**Hand-over note: hard-shell carrying case for a pocket camera**

The customer sells a pocket camera as a travel kit and wants a hard-shell carrying case with a carrying handle to go with it. Users carry it in a bag or by hand, and open it on café tables and car seats. At present kits come back with scratched lenses and lost parts.

**Volume and price:** 50,000 a year, at a factory cost of about €8 each, packed.

**What goes in**
- The camera: 124 x 38 x 31 mm, corners rounded to 10 mm or more.
- Four accessories, all up to 19 mm thick: one 60 x 40 mm, two 40 x 40 mm, one 44 x 34 mm.
- Flat cables and cards up to 5 mm thick, kept apart from the rest.
- Up to 1.2 kg in all. Each item needs its own place, must stay there with the case upside down, and must come out with one finger and thumb.

**Outside**
- No more than 280 x 200 x 70 mm shut, everything included.
- No more than 400 g empty.
- It must stand on a shop shelf on a long side, handle up.

**In use**
- It opens out to 180 degrees on a table, with everything in view.
- The handle takes four fingers, with at least 20 mm of room under each. Let go, it must go down by itself and stand no more than 20 mm off the case, because it catches in bags.
- The handle must hold an 80 N snatch. Whatever the user pulls to open the case must hold a 50 N tug.
- Expect daily knocks in a bag and light rain between car and door. It need not survive immersion.

**Our side:** we are a case and bag maker with cutting, sewing, forming, gluing, printing and packing lines. Regular suppliers cover textiles, trims, foams, sheet, plastics moulding, machining, castings, pressings, springs, plating, fasteners and hardware.

## Design

**What the loads come to**

Full, the case weighs about 1.5 kg, or 15 N, so the 80 N snatch is over five times its weight. I size the handle for 100 N and the opening pull for 60 N. The foam is to carry 15 N of contents.

**One layer of contents, not two**

Stacking the camera over the accessories would give a small face. But 31 and 19 mm of contents, with padding between and around them and two walls, come to over 90 mm against the 70 allowed. So everything lies side by side.

The depth is then wall 5, foam floor 12, camera cavity 32, gap 1, lid pad 6 and wall 5: 61 mm. The camera's cavity is 126 x 40 mm. The accessories sit beside it and toward the hinge in cavities 20 mm deep, with at least 12 mm of foam between neighbours, since thinner webs tear and bend when die-cut. That sets a rim of 232 x 168 mm.

**A shell that is its own padding**

Injection-moulded shells 2 mm thick would weigh about 200 g (0.11 m² of polypropylene). They would still need a lining, and two large steel moulds. Board covered in sewn fabric needs many panels and much sewing time. Neither suits €8.

I press each shell from one heated laminate: PU leather 0.5, EVA foam 4 and knit 0.5 mm. One stroke gives skin, padding and lining. Pressing asks for an even wall, large radii (30 mm at the corners, 13 and 11 mm round the lid's and base's edges) and draft of 4 degrees. There can be no moulded bosses.

The wall the case stands on has only 1 degree of draft, so that the case stands nearly upright.

**Closing a soft rim**

Latches hold a rim at two or three points, and a soft rim gapes between them. A zipper holds it all the way along. I take a stock size 5 coil chain, 6.5 mm wide, with two non-locking sliders. The 30 mm corners are easy for it.

The mould pinches a step 5.6 mm wide and 2 mm deep into each rim, leaving 3 mm of wall. The seam lies in this step, so the tapes are nearly flush and the coil stands out by 2.8 mm. On the standing wall the shelf presses the chain in between the rims.

Each slider has a die-cast zinc link with a TPU tab moulded over its tail. At 60 N the link's ring governs: 60 x 3.1 / π = 59 N·mm on 1.6 mm wire is about 150 MPa, or 185 MPa on the inside of the curve, below the yield of die-cast zinc, some 210 MPa.

**A hinge that clears the handle**

The hinge is 140 mm of 35 mm webbing, 1 mm thick, with both edges turned under. It leaves about four fifths of the rim to open. It covers the chain's ends, and a bar tack through webbing and tapes at each end makes it the sliders' stop.

Handle and hinge share a long wall, so the opened lid must pass the handle. The webbing lets the two walls stand 16 mm apart, and the handle is 13 mm high. Inside, a pleated cloth cover hides the zipper's ends.

**A handle that rises and goes home**

A fixed handle with 20 mm of finger room and a grip nearly 10 mm thick stands 30 mm off the case, against 20 allowed. A loose strap lies low but stays bowed after use.

So a flat spring runs through a soft grip, and its ends slide in two housings. Lifting bows it until the outer ends of its slots seat under steel hooks. There, 142 mm of strip spans about 122 mm, which gives a rise of √(3/8 x 122 x 20) ≈ 30 mm in the middle. Released, it straightens and pushes its ends back.

The blade is hard 301 stainless, 145 x 13 x 0.3 mm. Bowed to a radius of about 62 mm it bears 193,000 x 0.15 / 62 ≈ 470 MPa, about half its yield. Under the full 100 N I estimate some 615 MPa, still to be tested. At twice the thickness the bowing alone would come close to the yield.

The grip is TPE with four finger hollows, moulded over the blade, with a silver TPU trim as a second shot. Its ends reach 11.5 mm into the housings and slide 10 mm, so they stay covered.

**Getting 100 N into a soft wall**

The hooks belong to 1.5 mm steel anchor plates, pierced and bent in a progressive die and zinc-plated. Ribs in the housings hold the plates down. The housings' bosses pass through 6 mm holes in the wall to a backing bar inside, where four 2.9 x 9.5 mm screws enter them. A 5.5 mm screw head alone would pull through such a hole. The bar is a trough with sides 2 mm thick and a floor of 1.4 mm. A 2 mm floor would leave the screws only 5.2 mm of full thread in the bosses, and I want twice their diameter, 5.8 mm. The sides carry the bending, so the thinner floor costs the bar only about 1% of its stiffness.

The bar, 166 x 14 mm, spreads the pull to about 0.05 MPa (100 N on some 2,200 mm²). It also keeps the housings apart, because the bowed blade pulls inward about as hard as upward.

Housings, tray and bar are glass-filled nylon, moulded without slides. The tray covers the wall under the fingers and is held by tongues under the housings.

**Foam and pocket**

The insert is four layers of foam, 12, 12, 10 and 10 mm, cut on steel-rule dies and glued. Through cuts are all such a die can make, so the different cavity depths come from the layers. The two upper layers are identical and share a die.

Each cavity has a finger groove, and the camera's has a second one opposite for the thumb. This is 24 mm wide and cut through to the insert's edge, as a closed one would leave only 4.5 mm of foam outside it.

The insert rises 13.5 mm above the base's rim, to 1 mm from the lid pad and 0.5 mm from the pocket's mesh. The shut lid thus closes every cavity. The pocket beside the pad is 6 mm deep, with an elastic hem lying on the pad.

**Order of assembly**

1. Sew webbing, zipper half and binding to the pressed and pierced base.
2. Put the handle together on its moulded grip, set it on the wall, and screw it on from inside through the backing bar.
3. Fit the hinge cover, then glue in the foam, which hides the screws.
4. Glue the pad into the lid and fit the pocket, zipper half and binding.
5. Bring the lid to the base, run the sliders on from the chain's two open ends, then sew the lid to the webbing.
6. Hook on the pulls and press the noses shut, sew the bar tacks, then close the cover over them.

**Check against the brief**

- Size, 280 x 200 x 70 mm: met. About 250 mm with a slider on each short side, 190 mm over the handle and a slider on the opposite side, and 61 mm deep.
- Empty mass, 400 g: met, at 320 g.
- Contents: room and hold met. The camera has 1 mm of play all round in plan and the accessories 3 to 5 mm, the shut lid keeps each item in its cavity, and the pocket takes 6 mm. Lifting out with finger and thumb is to be tested. The accessories' cavities have a groove on one side only, and opposite it the play leaves the thumb just 3 to 4 mm. They need a second groove too, set clear of the neighbouring ones. At the camera the finger has 10 + 1 = 11 mm and the thumb 14.5 + 1 = 15.5 mm, where the play alone would leave the thumb 1 mm.
- Opens to 180 degrees: met. The lid is then still 19 mm above the table, and the hand lets it down.
- Stands on a long side: met by calculation, with the sliders parked off that side. The footing runs from about 11 mm on the lid's side of the zipper to 29 mm on the base's, and the middle of the depth, near which the weight lies, is 9.5 mm on the base's side. There are no feet, so the skin there will wear.
- Handle at rest, 20 mm: met, at 13 mm.
- Finger room, 20 mm: estimated at 26 mm under the outer fingers and 31 mm under the middle ones; to be tested.
- Handle goes down by itself: to be tested. It depends on the grip's friction on the housings' lips, which I have only assumed.
- 80 N snatch: to be tested. The sum relies on the blade bowing; if it is reckoned as staying flat, the housings yield well below this load. Their stress with the blade bowed must be worked out before their mould is cut. The screws reach 9.5 - 1.4 = 8.1 mm into the bosses, 0.4 mm short of the end of the shallower holes, and 7.2 - 1.4 = 5.8 mm of that is at full diameter, as wanted.
- 50 N tug: the link holds by calculation; the slider's pressed nose is to be tested.
- Daily knocks: to be tested. The camera has 12 mm of foam under it and 6 mm over it.
- Light rain: to be tested. There is no gasket, and the zipper will let water in first. On the standing wall the thumb's groove leads from it to the camera, so the untreated chain must give way to a stock water-repellent one.
- €8: not costed. Parts, tools, sewing time and packing have still to be priced at 50,000 a year. The one-piece pressed shells, stock zipper and shared foam die serve it.

Other trade-offs: the handle's screws can't be reached once the foam is glued in, only those screws locate the backing bar, and the rim binding has short 4 mm legs to catch in the seam.

design.py (build123d, millimetres) builds the pieces and their assembly, and ends with product, the parts list, where each made piece names the folder of its shop programs. Its other words: bodies: what moves as one, the first standing still; joins: how the copies of a body hold; joints: a tree, each at 0 in the pose drawn; after: joints that move first; holds_by: the pair that keeps a setting, or hand, or load; lifted: off the floor for this move; stops: copies that meet at the end of a range; order: each copy with the way it comes from, and how far; show: about six seconds of the product at work; slack: loose by nature, but captive; along: threaded on before the wire is fixed; flexes: a piece that bends as the hinge; slings: cloth or cord fast to two bodies; bends: pressed aside as the other moves; in_place: wound, tied or threaded where it sits; carries: the load of its use; yearly: how many are made in a year; spec: the ratings, loads, sizes and flows of such a product; turn: leaves its place by turning.

FILE: design.py
"""Zippered hard-shell carrying case, standing on the wall opposite its handle."""
from functools import cache
from math import cos, degrees, pi, radians, sin, sqrt, tan

from build123d import *


# Shells: each has its rim on z = 0, its crown toward +z and its hinge wall toward +y
LENGTH, HEIGHT, CORNER, DRAFT = 232, 168, 30, 4
LID, BASE = (16.5, 13), (35.5, 11)  # depth, edge radius
STAND_DRAFT = 1  # of the wall that the case stands on
WALL = 5  # one laminated sheet: PU leather 0.5, EVA foam 4 and knit 0.5
RIM_GAP = 4.5  # from the zipper's middle to each rim
SEAM_L, SEAM_DEPTH, SHOULDER_R = 5.6, 2, 1  # the mould pinches a step into the rim, in which the seam lies flush
SLOPE, STAND_SLOPE = tan(radians(DRAFT)), tan(radians(STAND_DRAFT))
ARC_X, ARC_Y = LENGTH / 2 - CORNER, HEIGHT / 2 - CORNER
MIDDLE = HEIGHT / 2 - (SEAM_L + SHOULDER_R) * STAND_SLOPE

# Zipper: size 5 coil chain on 16 mm tapes. Heights are above the rim, widths from the chain's middle
CHAIN, PITCH, LOOP, COIL, MESHING = 6.5, 1.5, 0.7, 1.8, 0.6
TAPE, TAPE_UP, TAPE_EDGE, TAPE_FLAT, TAPE_FOLD, FOLD_UP = 0.5, 0.5, 0.1, 5.6, 9.2, -0.8
CORD_W, CORD_H, CORD_AT = 2, 1.5, 2  # filler cord and stitching in the coil
ZIP_TAIL = 25  # the chain's ends run so far into the hinge's seams
SPREAD, FLARE = 1.5, 0.27  # each coil is bent aside by the wedges, and holds them by its friction
CLOTH, BINDING_LEG = 0.5, 4
TRACK_R = CORNER + TAPE_UP + TAPE
SINK = ARC_Y + TRACK_R + COIL - MIDDLE  # the floor presses the chain's bottom run in between the rims

# Hinge: 35 mm webbing with both edges turned under
HINGE, WEBBING, WEB_ARCH, WEB_LEAN, WEB_SLOPE, WEB_HEM = 140, 1, 14, 21, 3.8, 4.1
HINGE_UP = 8  # the lid turns about a line so far above the wall as the webbing unfolds
COVER_SEAM, PLEAT, COVER_R = 4, (2, 5), 1  # the pleat's folds lie so far from the middle
TACK_AT, TACK_W, THREAD = 3, 2, 0.4  # a bar tack so far from each end
WEB_FOLD = (WEB_ARCH - WEBBING) * sin(radians(WEB_LEAN)) + WEB_SLOPE * cos(radians(WEB_LEAN))
WEB_CENTRE = 2 * WEBBING - SEAM_DEPTH + WEB_SLOPE * sin(radians(WEB_LEAN)) - (WEB_ARCH - WEBBING) * cos(radians(WEB_LEAN))

# Stock sliders for the size 5 chain: wide end toward +x, z = 0 on the tape's underside
SLIDER = [(-5, 4.3), (-2.5, 4.3), (2, 5.5), (5, 2.5)]  # x, half width
CHANNEL = [(-5, 3.4), (-2.5, 3.4), (1.5, 4.5)]
WEDGE = [(1, 0.3), (3.5, 1), (5, 0.7)]
PLATE, FLOOR, SLIT, CEILING = 1, -0.4, 0.65, 2.4
NOSE_L, NOSE_W, NOSE, POST, EYE_L, EYE_H, NOSE_GAP = 9.4, 2.6, 1.8, 2.4, 5.6, 3, 0.2
EYE_Z, POST_X = CEILING + PLATE, (NOSE_L - POST) / 2
SLIDER_AT = (50, 26)  # degrees round the upper right corner

# Pulls: the origin is the middle of the link's bar under the slider's nose
RING, RING_WIRE, NECK = 6.2, 1.6, 3
TAIL_AT, TAIL_L, TAIL_W, TAIL_T, KEY_HOLE = 18.5, 16, 5.5, 1.2, 2.5
TAB_L, TAB_W, TAB_T, TAB_CORNER, TAB_START = 35, 9, 4, 1.8, 7.5

# Handle: x along it, z up from the base's wall
HANDLE_Y, HANDLE_L, MOUTH, RAMP, RAMP_TOE = 22, 170, 54.5, 38, 3
HOUSING_W, HOUSING_H, HOUSING_FALL, HOUSING_LEAN, HOUSING_R, HOUSING_WALL = 22, 13.5, 12, 3, 5, 1.5
PANEL_W, PANEL_DEPTH, GRAIN, GRAIN_H = 10, 0.3, 0.7, 0.1
TRAY_T, TRAY_GAP, TONGUE = 1.4, 0.2, 7  # the tray's floor, its play and its ends under the ramps
GRIP_W, GRIP_Z, GRIP_TOP, GRIP_ARCH = 16.5, 6.5, 13.3, 2
GRIP_L, GRIP_TIP, GRIP_SLIT, GRIP_PLAY, LIP = 132, 8.9, 2.8, 0.3, 0.6  # the ends under the hoods
DISH, DISH_R, DISH_AT = 0.4, 15, 8.5  # a hollow in each sloping end, so far from its tip
FINGER, RIDGE, HOLLOW, RIDGE_R = 17, 3, 1.6, 10
TRIM_W, FLUTE_AT, FLUTE_W, FLUTE_DEPTH = 10, 3.5, 0.5, 0.2
TRIM_T, PIN_D, PIN_GRID = 1, 2, (FINGER, 6, 7, 2)  # pins hold the blade from both sides in the mould
BOSS_X, BOSS_D, RIB, WALL_HOLE = (51, 77.5), 5.8, 1, 6
SQUEEZE = 0.5  # the screws draw the housings into the soft wall until their bosses seat on the backing bar
BOSS_L = WALL - SQUEEZE
PILOT, PILOT_DEPTH, SCREW_HOLE = 2.35, (8.5, 11), 3.4  # for 2.9 thread-forming screws
BLADE_W, BLADE_T, BLADE_Z, BLADE_R = 13, 0.3, 7.3, 3
BLADE_TIP = 1.5  # beyond each slot: short, so that the dipping tips don't wedge the lifted grip between anchors and lips
KEY_X, KEY_D = 46, 3  # the grip is keyed through the blade where this bends little
ANCHOR_T, ANCHOR_W, ANCHOR_X, ANCHOR_R, RELIEF = 1.5, 17, (46, 82), (1, 8), 1.5
LUG_X, LUG_HOOK, LUG_H, LUG_R = (57, 61), 4, 9.3, 1.5
NOTCH_SLOPE = tan(radians(25))  # the outer side of the anchor's notch is slanted, so that the blade's tip glides over it on its way home
GRIP_TRAVEL, SLOT_W = 10, 2.4  # each end of the blade slides in so far, which leaves over 25 under all four finger hollows
BACKING_L, BACKING_W, BACKING_H, BACKING_T = 166, 14, 6, 2
BACKING_FLOOR = 1.4  # thinner than the sides, so that the screws have twice their diameter of full thread in the bosses
SCREWS = [side * x for side in (1, -1) for x in BOSS_X]
SLOT_X = (58.5, LUG_X[1] + GRIP_TRAVEL)
BLADE_L = 2 * (SLOT_X[1] + BLADE_TIP)
ARCH, GRIP_PARTING = MOUTH ** 2 / (2 * GRIP_ARCH), BLADE_Z + BLADE_T / 2
SEAT = Location((0, HEIGHT / 2 - (HANDLE_Y - RIM_GAP) * SLOPE, HANDLE_Y - RIM_GAP), (DRAFT - 90, 0, 0)) * Pos(0, 0, -SQUEEZE)
PIERCE_Z = (SEAT * Pos(0, 0, -BOSS_L / 2)).position.Z
ROOF = Plane(Location((MOUTH, 0, HOUSING_H), (0, HOUSING_FALL, 0)))

# Interior: for a pocket camera of 124 x 38 x 31 and accessories 19 thick, on which pad and mesh close
FLOOR_T, LOWER_T, INSERT_T, INSERT_IN, CAVITY_R = 12, 12, 10, 6.5, 10
THUMB_W = 24  # the camera's second groove, open to the insert's edge
CAMERA = (-32, -43, 126, 40)  # x, y, length, width
CAVITIES = [CAMERA, (69, -43, 52, 40), (-71, 23, 48, 48), (-11, 23, 48, 48), (60, 23, 70, 48)]
PAD_T, PAD_EDGE, HEM_W, HEM_LAP = 6, -5, 15, 8
POCKET_LAP, POCKET_R, POCKET_LEG = 6, 0.5, 4  # the edge tape: its lap on the mesh, its fold and its leg in the rim's seam
INSERT_Z, PAD_Z = BASE[0] - WALL - FLOOR_T, LID[0] - WALL - PAD_T
POCKET_IN = (WALL + CLOTH + POCKET_R) / cos(radians(DRAFT)) + POCKET_LEG * SLOPE

UPWARD = (Align.CENTER, Align.CENTER, Align.MIN)


def outline(out, sink=0, mode=Mode.ADD):
    """The rim's outline, moved outward; its bottom side lies sink further in."""
    with Locations((0, sink / 2)):
        return RectangleRounded(LENGTH + 2 * out, HEIGHT + 2 * out - sink, CORNER + out, mode=mode)


def both_sides(half, mode=Mode.ADD):
    """The polygon whose upper side is half."""
    return Polygon(*[(x, -y) for x, y in half], *half[::-1], align=None, mode=mode)


@cache
def dome(shell, inset):
    """All that lies more than inset under a shell's outer face."""
    depth, edge = shell
    with BuildPart() as body:
        for z in (0, depth - inset):
            with BuildSketch(Plane.XY.offset(z)):
                outline(-inset / cos(radians(DRAFT)) - z * SLOPE, z * (STAND_SLOPE - SLOPE))
        loft(ruled=True)
        fillet(body.edges().group_by(Axis.Z)[-1], edge - inset)
    return body.part


@cache
def pressing(shell):
    """All that lies within a shell's outer face, with the step for the seam round its rim."""
    with BuildPart() as body:
        add(dome(shell, 0))
        split(bisect_by=Plane.XY.offset(SEAM_L))
        fillet(body.edges().group_by(Axis.Z)[0], SHOULDER_R)
        with BuildSketch():
            outline(-SEAM_DEPTH)
        extrude(amount=SEAM_L)
    return body.part


def make_lid_shell():
    with BuildPart() as shell:
        add(pressing(LID))
        add(dome(LID, WALL), mode=Mode.SUBTRACT)
    return shell.part


def make_base_shell():
    """Pierced for the handle's four bosses."""
    with BuildPart() as shell:
        add(pressing(BASE))
        add(dome(BASE, WALL), mode=Mode.SUBTRACT)
        with Locations(*[(x, HEIGHT / 2, PIERCE_Z) for x in SCREWS]):
            Cylinder(WALL_HOLE / 2, 4 * WALL, rotation=(90, 0, 0), mode=Mode.SUBTRACT)
    return shell.part


def round_rim(section):
    """Sweeps a section round the rim; its x points outward from the rim, its y toward the crown."""
    with BuildSketch() as rim:
        outline(0)
    with BuildPart() as band:
        with BuildSketch(Plane.XZ):
            with Locations((LENGTH / 2, 0)):
                add(section)
        sweep(path=rim.wire())
    return band.part


def make_binding():
    """Tape folded over the cut rim, the zipper's hem outside and the pocket's tape inside."""
    lean, inner, outer = BINDING_LEG * SLOPE, -WALL - CLOTH, TAPE - SEAM_DEPTH
    with BuildSketch() as section:
        Polygon((inner - lean, BINDING_LEG), (inner - CLOTH - lean, BINDING_LEG), (inner - CLOTH, -CLOTH), (outer + CLOTH, -CLOTH),
                (outer + CLOTH, BINDING_LEG), (outer, BINDING_LEG), (outer, 0), (inner, 0), align=None)
    with BuildPart() as binding:
        add(round_rim(section.sketch))
        with Locations((0, HEIGHT / 2 - SEAM_DEPTH)):  # the webbing's hem lies here
            Box(HINGE, WALL, 3 * BINDING_LEG, align=(Align.CENTER, Align.MIN, Align.CENTER), mode=Mode.SUBTRACT)
    return binding.part


def track(s):
    """The place s along the coil from the middle of the bottom wall: x along the rim, z outward."""
    arc, rise, side, s = pi / 2 * TRACK_R, 2 * ARC_Y - SINK, 1 if s >= 0 else -1, abs(s)
    turn = min(max(s - ARC_X, 0), arc) + min(max(s - ARC_X - arc - rise, 0), arc)
    x = min(s, ARC_X) - max(s - ARC_X - 2 * arc - rise, 0)
    y = min(max(s - ARC_X - arc, 0), rise) - rise + ARC_Y
    return Pos(side * x, y) * Rot(0, 0, side * degrees(turn / TRACK_R)) * Pos(0, -TRACK_R) * Rot(90, 0, 0)


def tape_hem(seat, up, fold):
    """A tape's hem, seat above the rim, and the fold that turns it back over its seam to the height up."""
    with BuildSketch() as section:
        with BuildLine():
            hem = Line((seat + TAPE / 2, 0), (seat + TAPE / 2, fold - RIM_GAP))
            JernArc(hem @ 1, hem % 1, (up - seat) / 2, -180)
        trace(line_width=TAPE)
    return section.sketch


def within_tape(face):
    """All that lies within a tape's inner face (0) or outer face (TAPE), from its fold to the chain. The bottom run dips past the bound rim."""
    level, dip = TAPE_UP - FOLD_UP, RIM_GAP - CLOTH - face / 2
    rows = [(TAPE_FOLD, FOLD_UP, 0), (TAPE_FLAT, TAPE_UP, level), (dip, TAPE_UP, level), (dip - TAPE, TAPE_UP, SINK), (TAPE_EDGE, TAPE_UP, SINK)]
    with BuildPart() as body:
        for width, up, sink in rows:
            with BuildSketch(Plane.XY.offset(width - RIM_GAP)):
                outline(up + face, sink)
        loft(ruled=True)
    return body.part


def zipper_half(side):
    """A tape and its coil; both tails lie at full width in the webbing's fold. side: where along x the sliders stand."""
    corner = ARC_X + pi / 2 * TRACK_R + 2 * ARC_Y - SINK
    count = int((corner + pi / 2 * TRACK_R + ARC_X - HINGE / 2 + ZIP_TAIL) / PITCH)
    first, last = (corner + radians(angle) * TRACK_R for angle in sorted(SLIDER_AT))
    with BuildPart() as loop:
        with BuildSketch(Plane.YZ):
            with Locations(((CHAIN / 2 - MESHING) / 2 - RIM_GAP, COIL / 2 + 0.01)):
                SlotOverall(CHAIN / 2 + MESHING, COIL - 0.02)
        extrude(amount=LOOP / 2, both=True)
    with BuildPart() as half:
        add(within_tape(TAPE))
        add(within_tape(0), mode=Mode.SUBTRACT)
        add(round_rim(tape_hem(-SEAM_DEPTH, FOLD_UP, TAPE_FOLD)))
        with Locations((0, HEIGHT / 2)):
            Box(HINGE, 4 * WALL, 4 * WALL, mode=Mode.SUBTRACT)
        with BuildSketch(*[Plane.YZ.offset(x) for x in (-HINGE / 2, HINGE / 2 - ZIP_TAIL)]):
            with Locations((HEIGHT / 2, 0)):
                add(tape_hem(WEBBING - SEAM_DEPTH, TAPE_UP, WEB_FOLD))
            with Locations((HEIGHT / 2 + TAPE_UP, TAPE_EDGE - RIM_GAP)):
                Rectangle(TAPE, WEB_FOLD - TAPE_EDGE, align=Align.MIN)
        extrude(amount=ZIP_TAIL)
        with BuildSketch(Plane.XY.offset(CORD_AT - RIM_GAP)):
            outline(TAPE_UP + TAPE + CORD_H, SINK)
            outline(TAPE_UP + TAPE / 2, SINK, Mode.SUBTRACT)
            with Locations((0, HEIGHT / 2)):
                Rectangle(HINGE - 2 * ZIP_TAIL, 4 * WALL, mode=Mode.SUBTRACT)
        extrude(amount=CORD_W / 2, both=True)
        with BuildSketch(Plane.XY.offset(-RIM_GAP)):  # the chain stands open between the sliders' wedges
            with Locations((side * ARC_X, ARC_Y)):
                Polygon((0, 0), *[(side * 2 * CORNER * cos(radians(a)), 2 * CORNER * sin(radians(a))) for a in SLIDER_AT[::-side]], align=None)
        extrude(amount=SPREAD - MESHING, mode=Mode.SUBTRACT)
        places = [(k + 0.25) * PITCH for k in range(-count, count)]
        inside = [min(side * s - first, last - side * s) - CHANNEL[1][0] for s in places]
        with Locations(*[track(s) * Pos(0, min(max(FLARE * d, 0), SPREAD)) for s, d in zip(places, inside)]):
            add(loop.part, clean=False)
    return half.part


def make_lid_zipper():
    return zipper_half(1)


def make_base_zipper():
    return zipper_half(-1)


def make_hinge_webbing():
    """Arched over the zipper's tails; one hem is sewn to each shell, with the tails' hems on it."""
    with BuildPart() as hinge:
        with BuildSketch(Plane.YZ):
            with BuildLine():
                hem = Line((WEB_FOLD - WEB_HEM, WEBBING / 2), (WEB_FOLD, WEBBING / 2))
                fold = JernArc(hem @ 1, hem % 1, 1.5 * WEBBING, 180 - WEB_LEAN)
                slope = PolarLine(fold @ 1, WEB_SLOPE, 180 - WEB_LEAN)
                JernArc(slope @ 1, slope % 1, WEB_ARCH + WEBBING / 2, WEB_LEAN)
            trace(line_width=WEBBING)
            mirror(about=Plane.YZ)
        extrude(amount=HINGE / 2, both=True)
    return hinge.part


def make_bar_tack():
    """Stitches through the webbing and both tapes, round the meshed coils: they shut the chain's end and make the webbing the slider's stop."""
    radius, side, low = WEB_ARCH + WEBBING + THREAD / 2, CHAIN / 2 + THREAD, TAPE_UP - THREAD / 2
    high = WEB_CENTRE + sqrt(radius ** 2 - side ** 2)
    with BuildPart() as tack:
        with BuildSketch(Plane.YZ):
            with BuildLine():
                CenterArc((0, WEB_CENTRE), radius, 90 - WEB_LEAN, 2 * WEB_LEAN)
                FilletPolyline((-side, high), (-side, low), (side, low), (side, high), radius=THREAD)
            trace(line_width=THREAD)
        extrude(amount=TACK_W / 2, both=True)
    return tack.part


def make_hinge_cover():
    """Hides the zipper's ends inside; its box pleat pays out as the lid folds back."""
    radius = COVER_R + CLOTH / 2
    with BuildPart() as cover:
        with BuildSketch(Plane.YZ):
            with BuildLine():
                seam = Line((RIM_GAP + COVER_SEAM, CLOTH / 2), (PLEAT[0], CLOTH / 2))
                fold = JernArc(seam @ 1, seam % 1, radius, 180)
                leg = PolarLine(fold @ 1, PLEAT[1] - PLEAT[0], 0)
                back = JernArc(leg @ 1, leg % 1, radius, -180)
                PolarLine(back @ 1, PLEAT[1], 180)
            trace(line_width=CLOTH)
            mirror(about=Plane.YZ)
        extrude(amount=HINGE / 2, both=True)
    return cover.part


def make_slider():
    """Two plates joined by the wedge. The nose comes open and is pressed shut over the link."""
    with BuildPart() as nose:
        with BuildSketch(Plane.XZ):
            with Locations((0, EYE_Z)):
                RectangleRounded(NOSE_L, 2 * (EYE_H + NOSE), 2 * NOSE)
            with Locations((POST_X - (POST + EYE_L) / 2, EYE_Z)):
                RectangleRounded(EYE_L, 2 * EYE_H, NOSE, mode=Mode.SUBTRACT)
            with Locations((0, EYE_Z + NOSE_GAP)):
                Rectangle(2 * NOSE_L, NOSE_L, align=(Align.CENTER, Align.MAX), mode=Mode.SUBTRACT)
        extrude(amount=NOSE_W / 2, both=True)
    with BuildPart() as slider:
        with BuildSketch(Plane.XY.offset(FLOOR - PLATE)) as plan:
            both_sides(SLIDER)
            fillet(plan.vertices().filter_by(lambda v: v.X > 0), 2)
        extrude(amount=EYE_Z - FLOOR + PLATE)
        with BuildSketch(Plane.YZ):  # both plates are crowned, for draft
            with Locations((0, (FLOOR + CEILING) / 2)):
                high = (CEILING - FLOOR) / 2 + PLATE
                both_sides([(-6, high - 0.25), (0, high), (6, high - 0.25)])
        extrude(amount=NOSE_L, both=True, mode=Mode.INTERSECT)
        with BuildSketch(Plane.XY.offset(FLOOR)):  # the slits for the tapes
            Rectangle(2 * NOSE_L, 2 * NOSE_L)
            both_sides(WEDGE, Mode.SUBTRACT)
        extrude(amount=SLIT - FLOOR, mode=Mode.SUBTRACT)
        with BuildSketch(Plane.XY.offset(FLOOR)):  # the Y channel for the coils
            both_sides([*CHANNEL, (CHANNEL[-1][0], NOSE_L), (NOSE_L, NOSE_L)])
            both_sides(WEDGE, Mode.SUBTRACT)
        extrude(amount=CEILING - FLOOR, mode=Mode.SUBTRACT)
        with Locations((POST_X, 0, CEILING)):
            Box(POST, NOSE_W, PLATE + NOSE_GAP + 0.3, align=UPWARD)
        add(nose.part)
    return slider.part


def make_pull_link():
    """A ring on a flat tail, whose shoulders and holes key the tab."""
    with BuildPart() as link:
        with Locations((RING / 2, 0)):
            Torus(RING / 2, RING_WIRE / 2)
        with BuildSketch():
            with Locations((RING - RING_WIRE / 4, 0)):
                Rectangle(TAIL_L, NECK, align=(Align.MIN, Align.CENTER))
            with Locations((TAIL_AT, 0)):
                RectangleRounded(TAIL_L, TAIL_W, 1)
                with GridLocations(2 * KEY_HOLE, 0, 3, 1):
                    Circle(KEY_HOLE / 2, mode=Mode.SUBTRACT)
        extrude(amount=TAIL_T / 2, both=True)
    return link.part


def make_pull_tab():
    """Moulded over the link's tail."""
    with BuildPart() as tab:
        with BuildSketch() as plan:
            with Locations((TAB_START + TAB_L / 2, 0)):
                Rectangle(TAB_L, TAB_W)
            chamfer(plan.vertices(), TAB_CORNER)
        extrude(amount=TAB_T / 2, both=True, taper=3)
        fillet(tab.edges().group_by(Axis.Z)[0] + tab.edges().group_by(Axis.Z)[-1], 0.6)
        add(make_pull_link(), mode=Mode.SUBTRACT)
    return tab.part


@cache
def housing_body(inset):
    """The housing's outside, or the room that lies inset under it: a hood, and a ramp below the grip."""
    sill, lean = GRIP_Z - 0.2 - inset, tan(radians(HOUSING_LEAN))
    with BuildPart() as body:
        with BuildSketch():
            SlotOverall(HANDLE_L - 2 * inset, HOUSING_W - 2 * inset)
            split(bisect_by=Plane.YZ.offset(RAMP - inset))
        extrude(amount=2 * HOUSING_H, taper=HOUSING_LEAN)
        split(bisect_by=ROOF.offset(-inset), keep=Keep.BOTTOM)
        fillet(body.faces().sort_by(Axis.Z)[-1].edges().sort_by(Axis.X)[1:], HOUSING_R - inset)
        with BuildSketch(Plane.XZ):
            Polygon((0, RAMP_TOE - inset), (RAMP, RAMP_TOE - inset), (MOUTH - (HOUSING_H - sill) * lean, sill),
                    (MOUTH + HOUSING_H * lean, 2 * HOUSING_H), (0, 2 * HOUSING_H), align=None)
        extrude(amount=HOUSING_W, both=True, mode=Mode.SUBTRACT)
    return body.part

def make_housing():
    """Its bosses reach through the soft wall to the backing bar, and their ribs hold the anchor down."""
    bosses = [(x, 0) for x in BOSS_X]
    panel = (HANDLE_L - HOUSING_W) / 2 - MOUTH  # to the centre of its round end
    with BuildPart() as grain:  # one pip of the fine texture that is etched into the mould
        with BuildSketch():
            RegularPolygon(0.4 * GRAIN, 4)
        extrude(amount=GRAIN_H, taper=45)
    with BuildPart() as posts:
        with BuildSketch():
            with Locations(*bosses):
                Circle(BOSS_D / 2)
        extrude(amount=HOUSING_H, taper=-0.5)
        with BuildSketch(Plane.XY.offset(ANCHOR_T)):
            with Locations(*bosses):
                Rectangle(RIB, HOUSING_W)
        extrude(amount=HOUSING_H, taper=-0.5)
        add(housing_body(HOUSING_WALL / 2), mode=Mode.INTERSECT)
    with BuildPart() as housing:
        add(housing_body(0))
        add(housing_body(HOUSING_WALL), mode=Mode.SUBTRACT)
        mouth = housing.faces().filter_by(lambda face: abs(face.center().X - MOUTH) < LIP)[0]
        fillet(mouth.edges().filter_by(lambda edge: abs(edge.center().Y) < 1).sort_by(Axis.Z)[-2], LIP)  # the grip slides under this lip
        add(posts.part)
        with BuildSketch():
            with Locations(*bosses):
                Circle(BOSS_D / 2)
        extrude(amount=-BOSS_L, taper=0.5)
        for x, depth in zip(BOSS_X, PILOT_DEPTH):
            with BuildSketch(Plane(origin=(x, 0, -BOSS_L))):
                Circle(PILOT / 2)
            extrude(amount=depth, taper=0.5, mode=Mode.SUBTRACT)
        with BuildSketch(ROOF):
            SlotCenterToCenter(2 * panel, PANEL_W)
        extrude(amount=-PANEL_DEPTH, taper=15, mode=Mode.SUBTRACT)
        spots = [Vector(GRAIN * (i + j % 2 / 2), GRAIN * j) for j in range(-6, 7) for i in range(2, 36)]
        with Locations(ROOF.offset(-PANEL_DEPTH)), Locations(*[spot for spot in spots if spot.X < panel or (spot - (panel, 0)).length < PANEL_W / 2 - GRAIN]):
            add(grain.part, clean=False)
    return housing.part

def make_handle_tray():
    """Lies under the grip from housing to housing; its rims carry on the ramps, which hold its tongues down."""
    with BuildPart() as tray:
        with BuildSketch():
            Rectangle(2 * (RAMP - TRAY_GAP), HOUSING_W)
        extrude(amount=RAMP_TOE, taper=HOUSING_LEAN)
        with BuildSketch(Plane.XY.offset(TRAY_T)):
            Rectangle(HANDLE_L, GRIP_W + 2 * GRIP_PLAY)
        extrude(amount=RAMP_TOE, taper=-HOUSING_LEAN, mode=Mode.SUBTRACT)
        fillet(tray.edges().filter_by(Axis.X).filter_by_position(Axis.Z, TRAY_T, RAMP_TOE), TRAY_T / 2)
        with BuildSketch():
            RectangleRounded(2 * (RAMP + TONGUE), HOUSING_W - 2 * (HOUSING_WALL + TRAY_GAP), HOUSING_WALL)
        extrude(amount=TRAY_T, taper=HOUSING_LEAN)
    return tray.part


LUG_Z = ANCHOR_T + LUG_R
LUG = [(LUG_X[1], LUG_Z), (LUG_X[1] + LUG_HOOK, LUG_H), (LUG_X[0] + LUG_HOOK, LUG_H), (LUG_X[0], LUG_Z)]
BEND_Y = ANCHOR_T / 2 - LUG_Z
NOTCH = (LUG_X[0] - RELIEF, LUG_X[1] + RELIEF, BEND_Y - ANCHOR_T / 2)  # its floor: from x, to x, y


def make_anchor():
    """Steel plate on the housing's bosses; its hook leans outward in the blade's slot, whose end dips and seats under it."""
    with BuildPart() as anchor:
        with BuildSketch() as plate:
            with Locations((sum(ANCHOR_X) / 2, 0)):
                Rectangle(ANCHOR_X[1] - ANCHOR_X[0], ANCHOR_W)
            fillet(plate.vertices().group_by(Axis.X)[0], ANCHOR_R[0])
            fillet(plate.vertices().group_by(Axis.X)[-1], ANCHOR_R[1])
            with Locations(*[(x, 0) for x in BOSS_X]):
                Circle(WALL_HOLE / 2, mode=Mode.SUBTRACT)
            with Locations((0, NOTCH[2])):
                Polygon((NOTCH[0], 0), (NOTCH[1], 0), (NOTCH[1] + ANCHOR_W * NOTCH_SLOPE, ANCHOR_W), (NOTCH[0], ANCHOR_W), align=None, mode=Mode.SUBTRACT)
            with Locations((LUG_X[0], BEND_Y)):
                Rectangle(LUG_X[1] - LUG_X[0], ANCHOR_T, align=(Align.MIN, Align.MAX))
        extrude(amount=ANCHOR_T)
        with BuildSketch(Plane.YZ.offset(LUG_X[0])):
            with Locations((BEND_Y, LUG_Z)):
                Circle(LUG_Z)
                Circle(LUG_R, mode=Mode.SUBTRACT)
                Rectangle(LUG_Z, LUG_Z, align=(Align.MIN, Align.MAX), mode=Mode.INTERSECT)
        extrude(amount=LUG_X[1] - LUG_X[0])
        with BuildSketch(Plane.XZ):
            Polygon(*LUG, align=None)
        extrude(amount=ANCHOR_T / 2, both=True)
    return anchor.part


def make_blade():
    """Flat spring inside the grip: it bows when the grip is lifted and pushes its ends home again."""
    with BuildPart() as blade:
        with BuildSketch(Plane.XY.offset(BLADE_Z)):
            RectangleRounded(BLADE_L, BLADE_W, BLADE_R)
            with GridLocations(sum(SLOT_X), 0, 2, 1):
                SlotOverall(SLOT_X[1] - SLOT_X[0], SLOT_W, mode=Mode.SUBTRACT)
            with GridLocations(2 * KEY_X, 0, 2, 1):
                Circle(KEY_D / 2, mode=Mode.SUBTRACT)
        extrude(amount=BLADE_T)
    return blade.part


def over_grip(depth, width):
    """All that lies above the grip's arched back and sloping ends, from depth under them."""
    with BuildPart() as room:
        with BuildSketch(Plane.XZ):
            Rectangle(BLADE_L, 2 * GRIP_TOP, align=(Align.CENTER, Align.MIN))
            with Locations((0, GRIP_TOP - ARCH)):
                Circle(ARCH - depth, mode=Mode.SUBTRACT)
            add(grip_tips(depth))
        extrude(amount=width / 2, both=True)
    return room.part


def grip_tips(depth):
    """What is cut off to slope the grip's ends under the hoods. The slope is dished where the lip bears on the lifted grip, so that it slips home."""
    with BuildSketch() as tips:
        with Locations(Pos(GRIP_L / 2, GRIP_TIP - depth) * Rot(0, 0, -HOUSING_FALL)):
            Rectangle(2 * GRIP_W, GRIP_TOP, align=(Align.CENTER, Align.MIN))
            with Locations((-DISH_AT, DISH_R - DISH)):
                Circle(DISH_R)
        mirror(about=Plane.YZ)
    return tips.sketch


def pins(z, length):
    """The mould's pins that bear on one face of the blade."""
    with BuildPart() as row:
        with BuildSketch(Plane.XY.offset(z)):
            with GridLocations(*PIN_GRID):
                Circle(PIN_D / 2)
        extrude(amount=length, taper=-2)
    return row.part


@cache
def grip_body():
    """Grip and trim together, with four finger hollows underneath. The sloping ends straddle the hooks and never leave the hoods."""
    axis = GRIP_Z - RIDGE + RIDGE_R
    depths = [-0.3, HOLLOW + 0.4, HOLLOW, RIDGE, HOLLOW, RIDGE, HOLLOW, RIDGE, HOLLOW, HOLLOW + 0.4, -0.3]
    wave = [((k - 5) * FINGER / 2, GRIP_Z - depth) for k, depth in enumerate(depths)]
    with BuildPart() as ridges:
        with BuildSketch(Plane.XZ):
            with BuildLine():
                Spline(*wave)
                Polyline(wave[-1], (wave[-1][0], axis), (wave[0][0], axis), wave[0])
            make_face()
        revolve(axis=Axis((0, 0, axis), (1, 0, 0)))
        split(bisect_by=Plane.XY.offset(GRIP_Z), keep=Keep.BOTTOM)
    with BuildPart() as hoods:  # the ends are rounded to slide in the hoods
        with Locations((MOUTH + HOUSING_WALL, 0, GRIP_PARTING)):
            Box(GRIP_W, HOUSING_W, HOUSING_H, align=(Align.MIN, Align.CENTER, Align.MIN))
        add(housing_body(HOUSING_WALL + GRIP_PLAY), mode=Mode.SUBTRACT)
        mirror(about=Plane.YZ)
    with BuildPart() as grip:
        with BuildSketch(Plane.XY.offset(GRIP_PARTING)) as plan:
            Rectangle(GRIP_L, GRIP_W)
        extrude(amount=GRIP_TOP, taper=2)
        extrude(plan.sketch, amount=GRIP_Z - GRIP_PARTING, taper=2)
        with Locations((0, 0, GRIP_TOP - ARCH)):
            Cylinder(ARCH, 2 * GRIP_W, rotation=(90, 0, 0), mode=Mode.INTERSECT)
        fillet(grip.edges().filter_by(lambda e: e.length > MOUTH).group_by(Axis.Z)[-1], 2.4)
        fillet(grip.edges().filter_by(Axis.X).group_by(Axis.Z)[0], 0.7)
        with BuildSketch(Plane.XZ):
            add(grip_tips(0))
        extrude(amount=GRIP_W, both=True, mode=Mode.SUBTRACT)
        add(hoods.part, mode=Mode.SUBTRACT)
        with BuildSketch(Plane.XY.offset(GRIP_PARTING)):
            with GridLocations(sum(SLOT_X), 0, 2, 1):
                SlotOverall(SLOT_X[1] - SLOT_X[0] + GRIP_SLIT - SLOT_W, GRIP_SLIT)
        extrude(amount=GRIP_Z, both=True, taper=-2, mode=Mode.SUBTRACT)
        add(ridges.part)
    return grip.part


def make_grip():
    """The first shot, moulded over the blade."""
    with BuildPart() as grip:
        add(grip_body())
        for room in (make_blade(), over_grip(TRIM_T, TRIM_W), pins(BLADE_Z + BLADE_T, GRIP_Z), pins(BLADE_Z, -GRIP_Z)):
            add(room, mode=Mode.SUBTRACT)
    return grip.part


def make_trim_strip():
    """The second shot: fused into the grip's back from end to end, and pegged in the upper pins' holes."""
    with BuildPart() as trim:
        add([over_grip(TRIM_T, TRIM_W), pins(BLADE_Z + BLADE_T, GRIP_Z)])
        add(grip_body(), mode=Mode.INTERSECT)
        with GridLocations(0, 2 * FLUTE_AT, 1, 2):
            add(over_grip(FLUTE_DEPTH, FLUTE_W), mode=Mode.SUBTRACT)
    return trim.part


def make_backing_bar():
    """A trough that keeps the housings apart and spreads their load over the soft wall; the screw heads lie in it."""
    with BuildPart() as bar:
        with BuildSketch():
            SlotOverall(BACKING_L, BACKING_W)
        extrude(amount=BACKING_H, taper=1)
        with BuildSketch(Plane.XY.offset(BACKING_FLOOR)):
            SlotOverall(BACKING_L - 2 * BACKING_T, BACKING_W - 2 * BACKING_T)
        extrude(amount=BACKING_H, taper=-1, mode=Mode.SUBTRACT)
        fillet(bar.edges().filter_by_position(Axis.Z, BACKING_FLOOR - 0.1, BACKING_FLOOR + 0.1), BACKING_T / 4)
        with Locations(*[(x, 0) for x in SCREWS]):
            Hole(SCREW_HOLE / 2)
    return bar.part


def make_screw():
    """Thread-forming pan head screw 2.9 x 9.5."""
    with BuildPart() as screw:
        with BuildSketch(Plane.XZ):
            Polygon((0, -9.5), (0.3, -9.5), (1.45, -7.2), (1.45, 0), (2.75, 0), (2.75, 1.4), (1.8, 2.4), (0, 2.4), align=None)
        revolve()
    return screw.part


def insert_layer(thickness, cavities):
    """Each cavity has a finger groove, and the camera's another for the thumb."""
    with BuildPart() as insert:
        with BuildSketch():
            outline(-INSERT_IN)
            with Locations((0, HEIGHT / 2 - INSERT_IN - BACKING_H)):  # room for the backing bar and the hinge cover
                Rectangle(LENGTH, HEIGHT, align=(Align.CENTER, Align.MIN), mode=Mode.SUBTRACT)
            for x, y, length, width in cavities:
                with Locations((x, y)):
                    RectangleRounded(length, width, CAVITY_R, mode=Mode.SUBTRACT)
                with Locations((x, y + width / 2)):
                    Circle(CAVITY_R, mode=Mode.SUBTRACT)
            with Locations(CAMERA[:2]):
                Rectangle(THUMB_W, HEIGHT, align=(Align.CENTER, Align.MAX), mode=Mode.SUBTRACT)
        extrude(amount=thickness)
    return insert.part


def make_insert():
    """One of the two upper layers, which reach into the lid."""
    return insert_layer(INSERT_T, CAVITIES)


def make_lower_insert():
    """Only the camera's cavity goes through this layer."""
    return insert_layer(LOWER_T, [CAMERA])


def make_insert_floor():
    """Pad under the cavities."""
    with BuildPart() as pad:
        with BuildSketch():
            outline(-BASE[1] - BASE[0] * SLOPE)
        extrude(amount=FLOOR_T)
    return pad.part


def make_lid_pad():
    """Closes on the camera and walls off the pocket; it lies on the flat of the lid's crown."""
    with BuildPart() as pad:
        with BuildSketch():
            outline(-LID[1] - LID[0] * SLOPE)
            split(bisect_by=Plane.ZX.offset(PAD_EDGE), keep=Keep.BOTTOM)
        extrude(amount=PAD_T)
    return pad.part


def make_pocket_mesh():
    """A flat panel of stretch mesh from the pad to the hinge, so that its mouth is uppermost in the raised lid."""
    with BuildPart() as mesh:
        with BuildSketch():
            outline(-POCKET_IN)
            split(bisect_by=Plane.ZX.offset(PAD_EDGE - HEM_LAP))
        extrude(amount=CLOTH)
    return mesh.part


def make_pocket_hem():
    """Elastic, cut a tenth short and stretched over the pad, on which it shuts the pocket."""
    with BuildPart() as hem:
        with Locations((0, PAD_EDGE - HEM_W / 2)):
            Box(LENGTH - 2 * POCKET_IN, HEM_W, CLOTH, align=UPWARD)
    return hem.part


def make_pocket_tape():
    """Sewn round the mesh's cut edge, which would not hold a seam; its other half is turned down the wall under the binding."""
    level = PAD_Z - 1.5 * CLOTH
    with BuildSketch() as section:
        with BuildLine():
            lap = Line((-POCKET_IN - POCKET_LAP, level), (-POCKET_IN, level))
            fold = JernArc(lap @ 1, lap % 1, POCKET_R + CLOTH / 2, DRAFT - 90)
            PolarLine(fold @ 1, POCKET_LEG, DRAFT - 90)
        trace(line_width=CLOTH)
    with BuildPart() as tape:
        add(round_rim(section.sketch))
        split(bisect_by=Plane.ZX.offset(PAD_EDGE - HEM_W))
    return tape.part


# Places
TOP = MIDDLE + HEIGHT / 2
ON_LID = Location((0, -RIM_GAP, MIDDLE), (90, 0, 0))
ON_BASE = Location((0, RIM_GAP, MIDDLE), (90, 180, 0))
ON_HANDLE = ON_BASE * SEAT
ENDS = [ON_HANDLE * Rot(0, 0, turn) for turn in (180, 0)]
CORNER_AT = (ARC_X, 0, MIDDLE + ARC_Y)
ON_TRACK = [Pos(CORNER_AT) * Rot(0, 90 - angle, 0) * Pos(0, 0, CORNER + TAPE_UP) * Rot(0, 0, turn) for angle, turn in zip(SLIDER_AT, (0, 180))]
PULLS = [ON_TRACK[0] * Pos(1.3, -2.3, EYE_Z + 2.2) * Rot(0, 0, 50) * Rot(0, 13, 0) * Rot(-5, 0, 0),
         ON_TRACK[1] * Pos(-1.4, 0, EYE_Z + 2) * Rot(0, 0, 180) * Rot(0, 18, 0)]

if __name__ == "__main__":
    binding, slider, link, tab = make_binding(), make_slider(), make_pull_link(), make_pull_tab()
    housing, anchor, screw, insert, tack = make_housing(), make_anchor(), make_screw(), make_insert(), make_bar_tack()
    assembly = Compound(children=[
        ON_BASE * make_base_shell(),  # Base shell-1
        ON_LID * make_lid_shell(),  # Lid shell-1
        ON_BASE * make_base_zipper(),  # Base zipper-1
        ON_LID * make_lid_zipper(),  # Lid zipper-1
        *[place * binding for place in (ON_BASE, ON_LID)],  # Binding
        Pos(0, 0, TOP - SEAM_DEPTH) * make_hinge_webbing(),  # Hinge webbing-1
        *[Pos(side * (HINGE / 2 - TACK_AT), 0, TOP) * tack for side in (1, -1)],  # Bar tack
        Pos(0, 0, TOP - WALL - BINDING_LEG * SLOPE - 3 * CLOTH) * make_hinge_cover(),  # Hinge cover-1
        *[place * slider for place in ON_TRACK],  # Slider
        *[place * link for place in PULLS],  # Pull link
        *[place * tab for place in PULLS],  # Pull tab
        ON_HANDLE * make_grip(),  # Grip-1
        ON_HANDLE * make_blade(),  # Blade-1
        ON_HANDLE * make_trim_strip(),  # Trim strip-1
        *[place * housing for place in ENDS],  # Housing
        ON_HANDLE * make_handle_tray(),  # Handle tray-1
        *[place * anchor for place in ENDS],  # Anchor
        ON_HANDLE * Pos(0, 0, -BOSS_L) * Rot(180, 0, 0) * make_backing_bar(),  # Backing bar-1
        *[ON_HANDLE * Pos(x, 0, -BOSS_L - BACKING_FLOOR) * Rot(180, 0, 0) * screw for x in SCREWS],  # Screw
        ON_BASE * Pos(0, 0, INSERT_Z) * make_insert_floor(),  # Insert floor-1
        ON_BASE * Pos(0, 0, INSERT_Z - LOWER_T) * make_lower_insert(),  # Lower insert-1
        *[ON_BASE * Pos(0, 0, INSERT_Z - LOWER_T - k * INSERT_T) * insert for k in (1, 2)],  # Insert
        ON_LID * Pos(0, 0, PAD_Z) * make_lid_pad(),  # Lid pad-1
        ON_LID * Pos(0, 0, PAD_Z - CLOTH) * make_pocket_mesh(),  # Pocket mesh-1
        ON_LID * Pos(0, 0, PAD_Z) * make_pocket_hem(),  # Pocket hem-1
        ON_LID * make_pocket_tape(),  # Pocket tape-1
    ])

SKIN_GREY, NICKEL = "#747472 plastic", "#6a6c6e nickel"
MADE = {"Base shell": ("foam", SKIN_GREY), "Lid shell": ("foam", SKIN_GREY),
        "Hinge webbing": ("fabric", "black fabric"), "Hinge cover": ("fabric", "black fabric"),
        "Pull link": ("zinc", NICKEL), "Pull tab": ("TPU", "black plastic"),
        "Grip": ("TPE", "black plastic"), "Blade": ("stainless spring steel 301", "stainless steel"), "Trim strip": ("TPU", "#d0d1d3 plastic"),
        "Housing": ("PA6-GF30", "black plastic"), "Handle tray": ("PA6-GF30", "black plastic"),
        "Anchor": ("structural steel S355", "zinc steel"), "Backing bar": ("PA6-GF30", "black plastic"),
        "Insert floor": ("foam", "#303032 foam"), "Lower insert": ("foam", "#303032 foam"), "Insert": ("foam", "#303032 foam"),
        "Lid pad": ("foam", "#303032 foam"), "Pocket mesh": ("fabric", "black fabric")}
PIECES = {name: {"folder": name.lower().replace(" ", "_"), "material": material, "finish": finish} for name, (material, finish) in MADE.items()}
PIECES["Base shell"]["inside"] = PIECES["Lid shell"]["inside"] = "black fabric"
TAPE_STOCK = {"material": "fabric", "finish": "black fabric"}
FRONT, BACK, UP, DOWN = (0, -1, 0), (0, 1, 0), Plane(ON_HANDLE).z_dir, -Plane(ON_HANDLE).z_dir
RAISED = {"pull 1.tilt": 10, "pull 2.lean": 70}
CORNERS = {"zip 1.turn": 90 - SLIDER_AT[0], "zip 2.turn": SLIDER_AT[1]}
STRAIGHTS = {"zip 1.slide": ARC_X - HINGE / 2 + SLIDER[0][0], "zip 2.slide": 2 * ARC_Y}


def put(copy, way, travel):
    return {"put": [copy], "from": way, "travel": travel}


product = {
    "name": "Zippered hard-shell carrying case",
    "yearly": 50000,
    "pieces": {**PIECES,
               "Base zipper": {"bought": "size 5 coil zipper chain", "grams": 6, **TAPE_STOCK},
               "Lid zipper": {"bought": "size 5 coil zipper chain", "grams": 6, **TAPE_STOCK},
               "Binding": {"bought": "polyester binding tape 15 mm", "grams": 3, **TAPE_STOCK},
               "Pocket hem": {"bought": "woven elastic 15 mm", "grams": 1, **TAPE_STOCK},
               "Pocket tape": {"bought": "polyester binding tape 11 mm", "grams": 1, **TAPE_STOCK},
               "Bar tack": {"bought": "bonded polyester thread", "grams": 0.1, **TAPE_STOCK},
               "Slider": {"bought": "size 5 zipper slider, non-locking", "grams": 1.5, "material": "zinc", "finish": NICKEL},
               "Screw": {"bought": "TAPPING 2.9x9.5"}},
    "bodies": {"base": ["Base shell-1"],
               "lid": ["Lid shell-1", "Lid pad-1", "Lid zipper-1", "Binding-2", "Pocket mesh-1", "Pocket hem-1", "Pocket tape-1"],
               **{f"slider {k}": [f"Slider-{k}"] for k in (1, 2)},
               **{f"pull {k}": [f"Pull link-{k}", f"Pull tab-{k}"] for k in (1, 2)}},
    # One seam runs through binding, zipper hem and shell, and catches the webbing, the cover and the pocket's edge; listed as pairs that touch
    "joins": [["Base zipper-1", "Base shell-1", "sew"], ["Lid zipper-1", "Lid shell-1", "sew"],
              ["Binding-1", "Base shell-1", "sew"], ["Binding-2", "Lid shell-1", "sew"],
              ["Hinge webbing-1", "Base shell-1", "sew"], ["Hinge webbing-1", "Lid shell-1", "sew"],
              *[[f"Bar tack-{k}", cloth, "sew"] for k in (1, 2) for cloth in ("Hinge webbing-1", "Base zipper-1")],
              ["Hinge webbing-1", "Base zipper-1", "sew"], ["Hinge webbing-1", "Lid zipper-1", "sew"],
              ["Hinge cover-1", "Binding-1", "sew"], ["Hinge cover-1", "Binding-2", "sew"],
              ["Pocket tape-1", "Lid shell-1", "sew"], ["Pocket tape-1", "Binding-2", "sew"],
              ["Pocket mesh-1", "Pocket tape-1", "sew"], ["Pocket hem-1", "Pocket mesh-1", "sew"],
              ["Pull tab-1", "Pull link-1", "overmould"], ["Pull tab-2", "Pull link-2", "overmould"],
              ["Grip-1", "Blade-1", "overmould"], ["Trim strip-1", "Grip-1", "overmould"],
              ["Insert floor-1", "Base shell-1", "glue"], ["Lower insert-1", "Insert floor-1", "glue"], ["Insert-1", "Lower insert-1", "glue"],
              ["Insert-2", "Insert-1", "glue"], ["Lid pad-1", "Lid shell-1", "glue"]],
    "joints": [{"name": "zip 1", "type": "turn-slide", "on": "base", "moves": "slider 1", "at": CORNER_AT, "axis": (-1, 0, 0), "about": FRONT,
                "range": {"turn": [0, CORNERS["zip 1.turn"]], "slide": [0, STRAIGHTS["zip 1.slide"]]},
                "holds_by": ["Slider-1", "Base zipper-1"], "after": {**RAISED, **CORNERS}},
               {"name": "zip 2", "type": "turn-slide", "on": "base", "moves": "slider 2", "at": CORNER_AT, "axis": (0, 0, -1), "about": BACK,
                "range": {"turn": [0, CORNERS["zip 2.turn"]], "slide": [0, STRAIGHTS["zip 2.slide"]]},
                "holds_by": ["Slider-2", "Base zipper-1"], "after": {**RAISED, **CORNERS}},
               *[{"name": f"pull {k}", "type": "ball", "on": f"slider {k}", "moves": f"pull {k}", "at": place.position, "axis": Plane(place).x_dir, "slack": True}
                 for k, place in enumerate(PULLS, 1)],
               # The lid opens only with both sliders at the hinge, and the case on its base ("lifted"); past 180 it sinks onto the table
               # The webbing rolls as it folds and has no fixed axis
               {"name": "lid", "type": "hinge", "on": "base", "moves": "lid", "at": (0, 0, TOP + HINGE_UP), "axis": (-1, 0, 0), "range": [0, 180],
                "flexes": "Hinge webbing-1", "holds_by": "hand", "lifted": True, "after": {**RAISED, **CORNERS, **STRAIGHTS}}],
    "stops": [{"joint": "zip 1.slide", "at": STRAIGHTS["zip 1.slide"], "between": ["Slider-1", "Hinge webbing-1"]}],
    "slings": [["Hinge cover-1", "base", "lid"]],

    "bends": [*[[f"{half} zipper-1", f"Slider-{k}"] for half in ("Base", "Lid") for k in (1, 2)],
              *[["Lid zipper-1", other] for other in ("Pull link-1", "Bar tack-1", "Bar tack-2")]],
    # "wound": zipper tapes and bindings are fed round the rim under the needle, the tails into the webbing's fold
    # "threaded": each link is hooked under the open nose, which is then pressed shut
    "order": [{"put": ["Base shell-1"]}, put("Hinge webbing-1", (0, 0, 1), 20),
              {"put": ["Base zipper-1"], "in_place": "wound"}, {"put": ["Binding-1"], "in_place": "wound"},
              {"group": "handle", "steps": [{"put": ["Blade-1"]}, put("Grip-1", UP, 15), put("Trim strip-1", UP, 10),
                                            put("Housing-1", (1, 0, 0), 50), put("Housing-2", (-1, 0, 0), 50), {"put": ["Anchor-1", "Anchor-2"], "from": DOWN, "travel": 20},
                                            put("Handle tray-1", DOWN, 20)]},
              put("@handle", UP, 30), put("Backing bar-1", DOWN, 15), {"put": [f"Screw-{k}" for k in (1, 2, 3, 4)], "from": DOWN, "travel": 15},
              put("Hinge cover-1", FRONT, 30), *[put(foam, FRONT, 50) for foam in ("Insert floor-1", "Lower insert-1", "Insert-1", "Insert-2")],
              {"group": "lid", "steps": [{"put": ["Lid shell-1"]}, put("Lid pad-1", BACK, 20),
                                         {"group": "pocket", "steps": [{"put": ["Pocket mesh-1"]}, put("Pocket hem-1", FRONT, 10), put("Pocket tape-1", BACK, 10)]},
                                         put("@pocket", BACK, 20),
                                         {"put": ["Lid zipper-1"], "in_place": "wound"}, {"put": ["Binding-2"], "in_place": "wound"}]},
              put("@lid", FRONT, 40),
              {"put": ["Slider-2"], "along": "Base zipper-1"}, {"put": ["Slider-1"], "along": "Base zipper-1"},
              *[step for k in (1, 2) for step in ({"group": f"pull {k}", "steps": [{"put": [f"Pull link-{k}"]}, put(f"Pull tab-{k}", Plane(PULLS[k - 1]).x_dir, 15)]},
                                                  {"put": [f"@pull {k}"], "in_place": "threaded"})],
              {"put": ["Bar tack-1", "Bar tack-2"], "in_place": "threaded"}],
    "show": [{"move": RAISED, "seconds": 0.5}, {"move": CORNERS, "seconds": 0.6}, {"move": STRAIGHTS, "seconds": 1.9}, {"move": {"lid": 180}, "seconds": 3}],
    "carries": [{"on": ["Insert-1", "Insert-2"], "newtons": 15}],
    "spec": {"grams": 320, "loads": [{"on": "Grip-1", "newtons": 100, "way": (0, 0, 1)},
                                     {"on": "Pull tab-2", "newtons": 60, "way": Plane(PULLS[1]).x_dir}]},
}
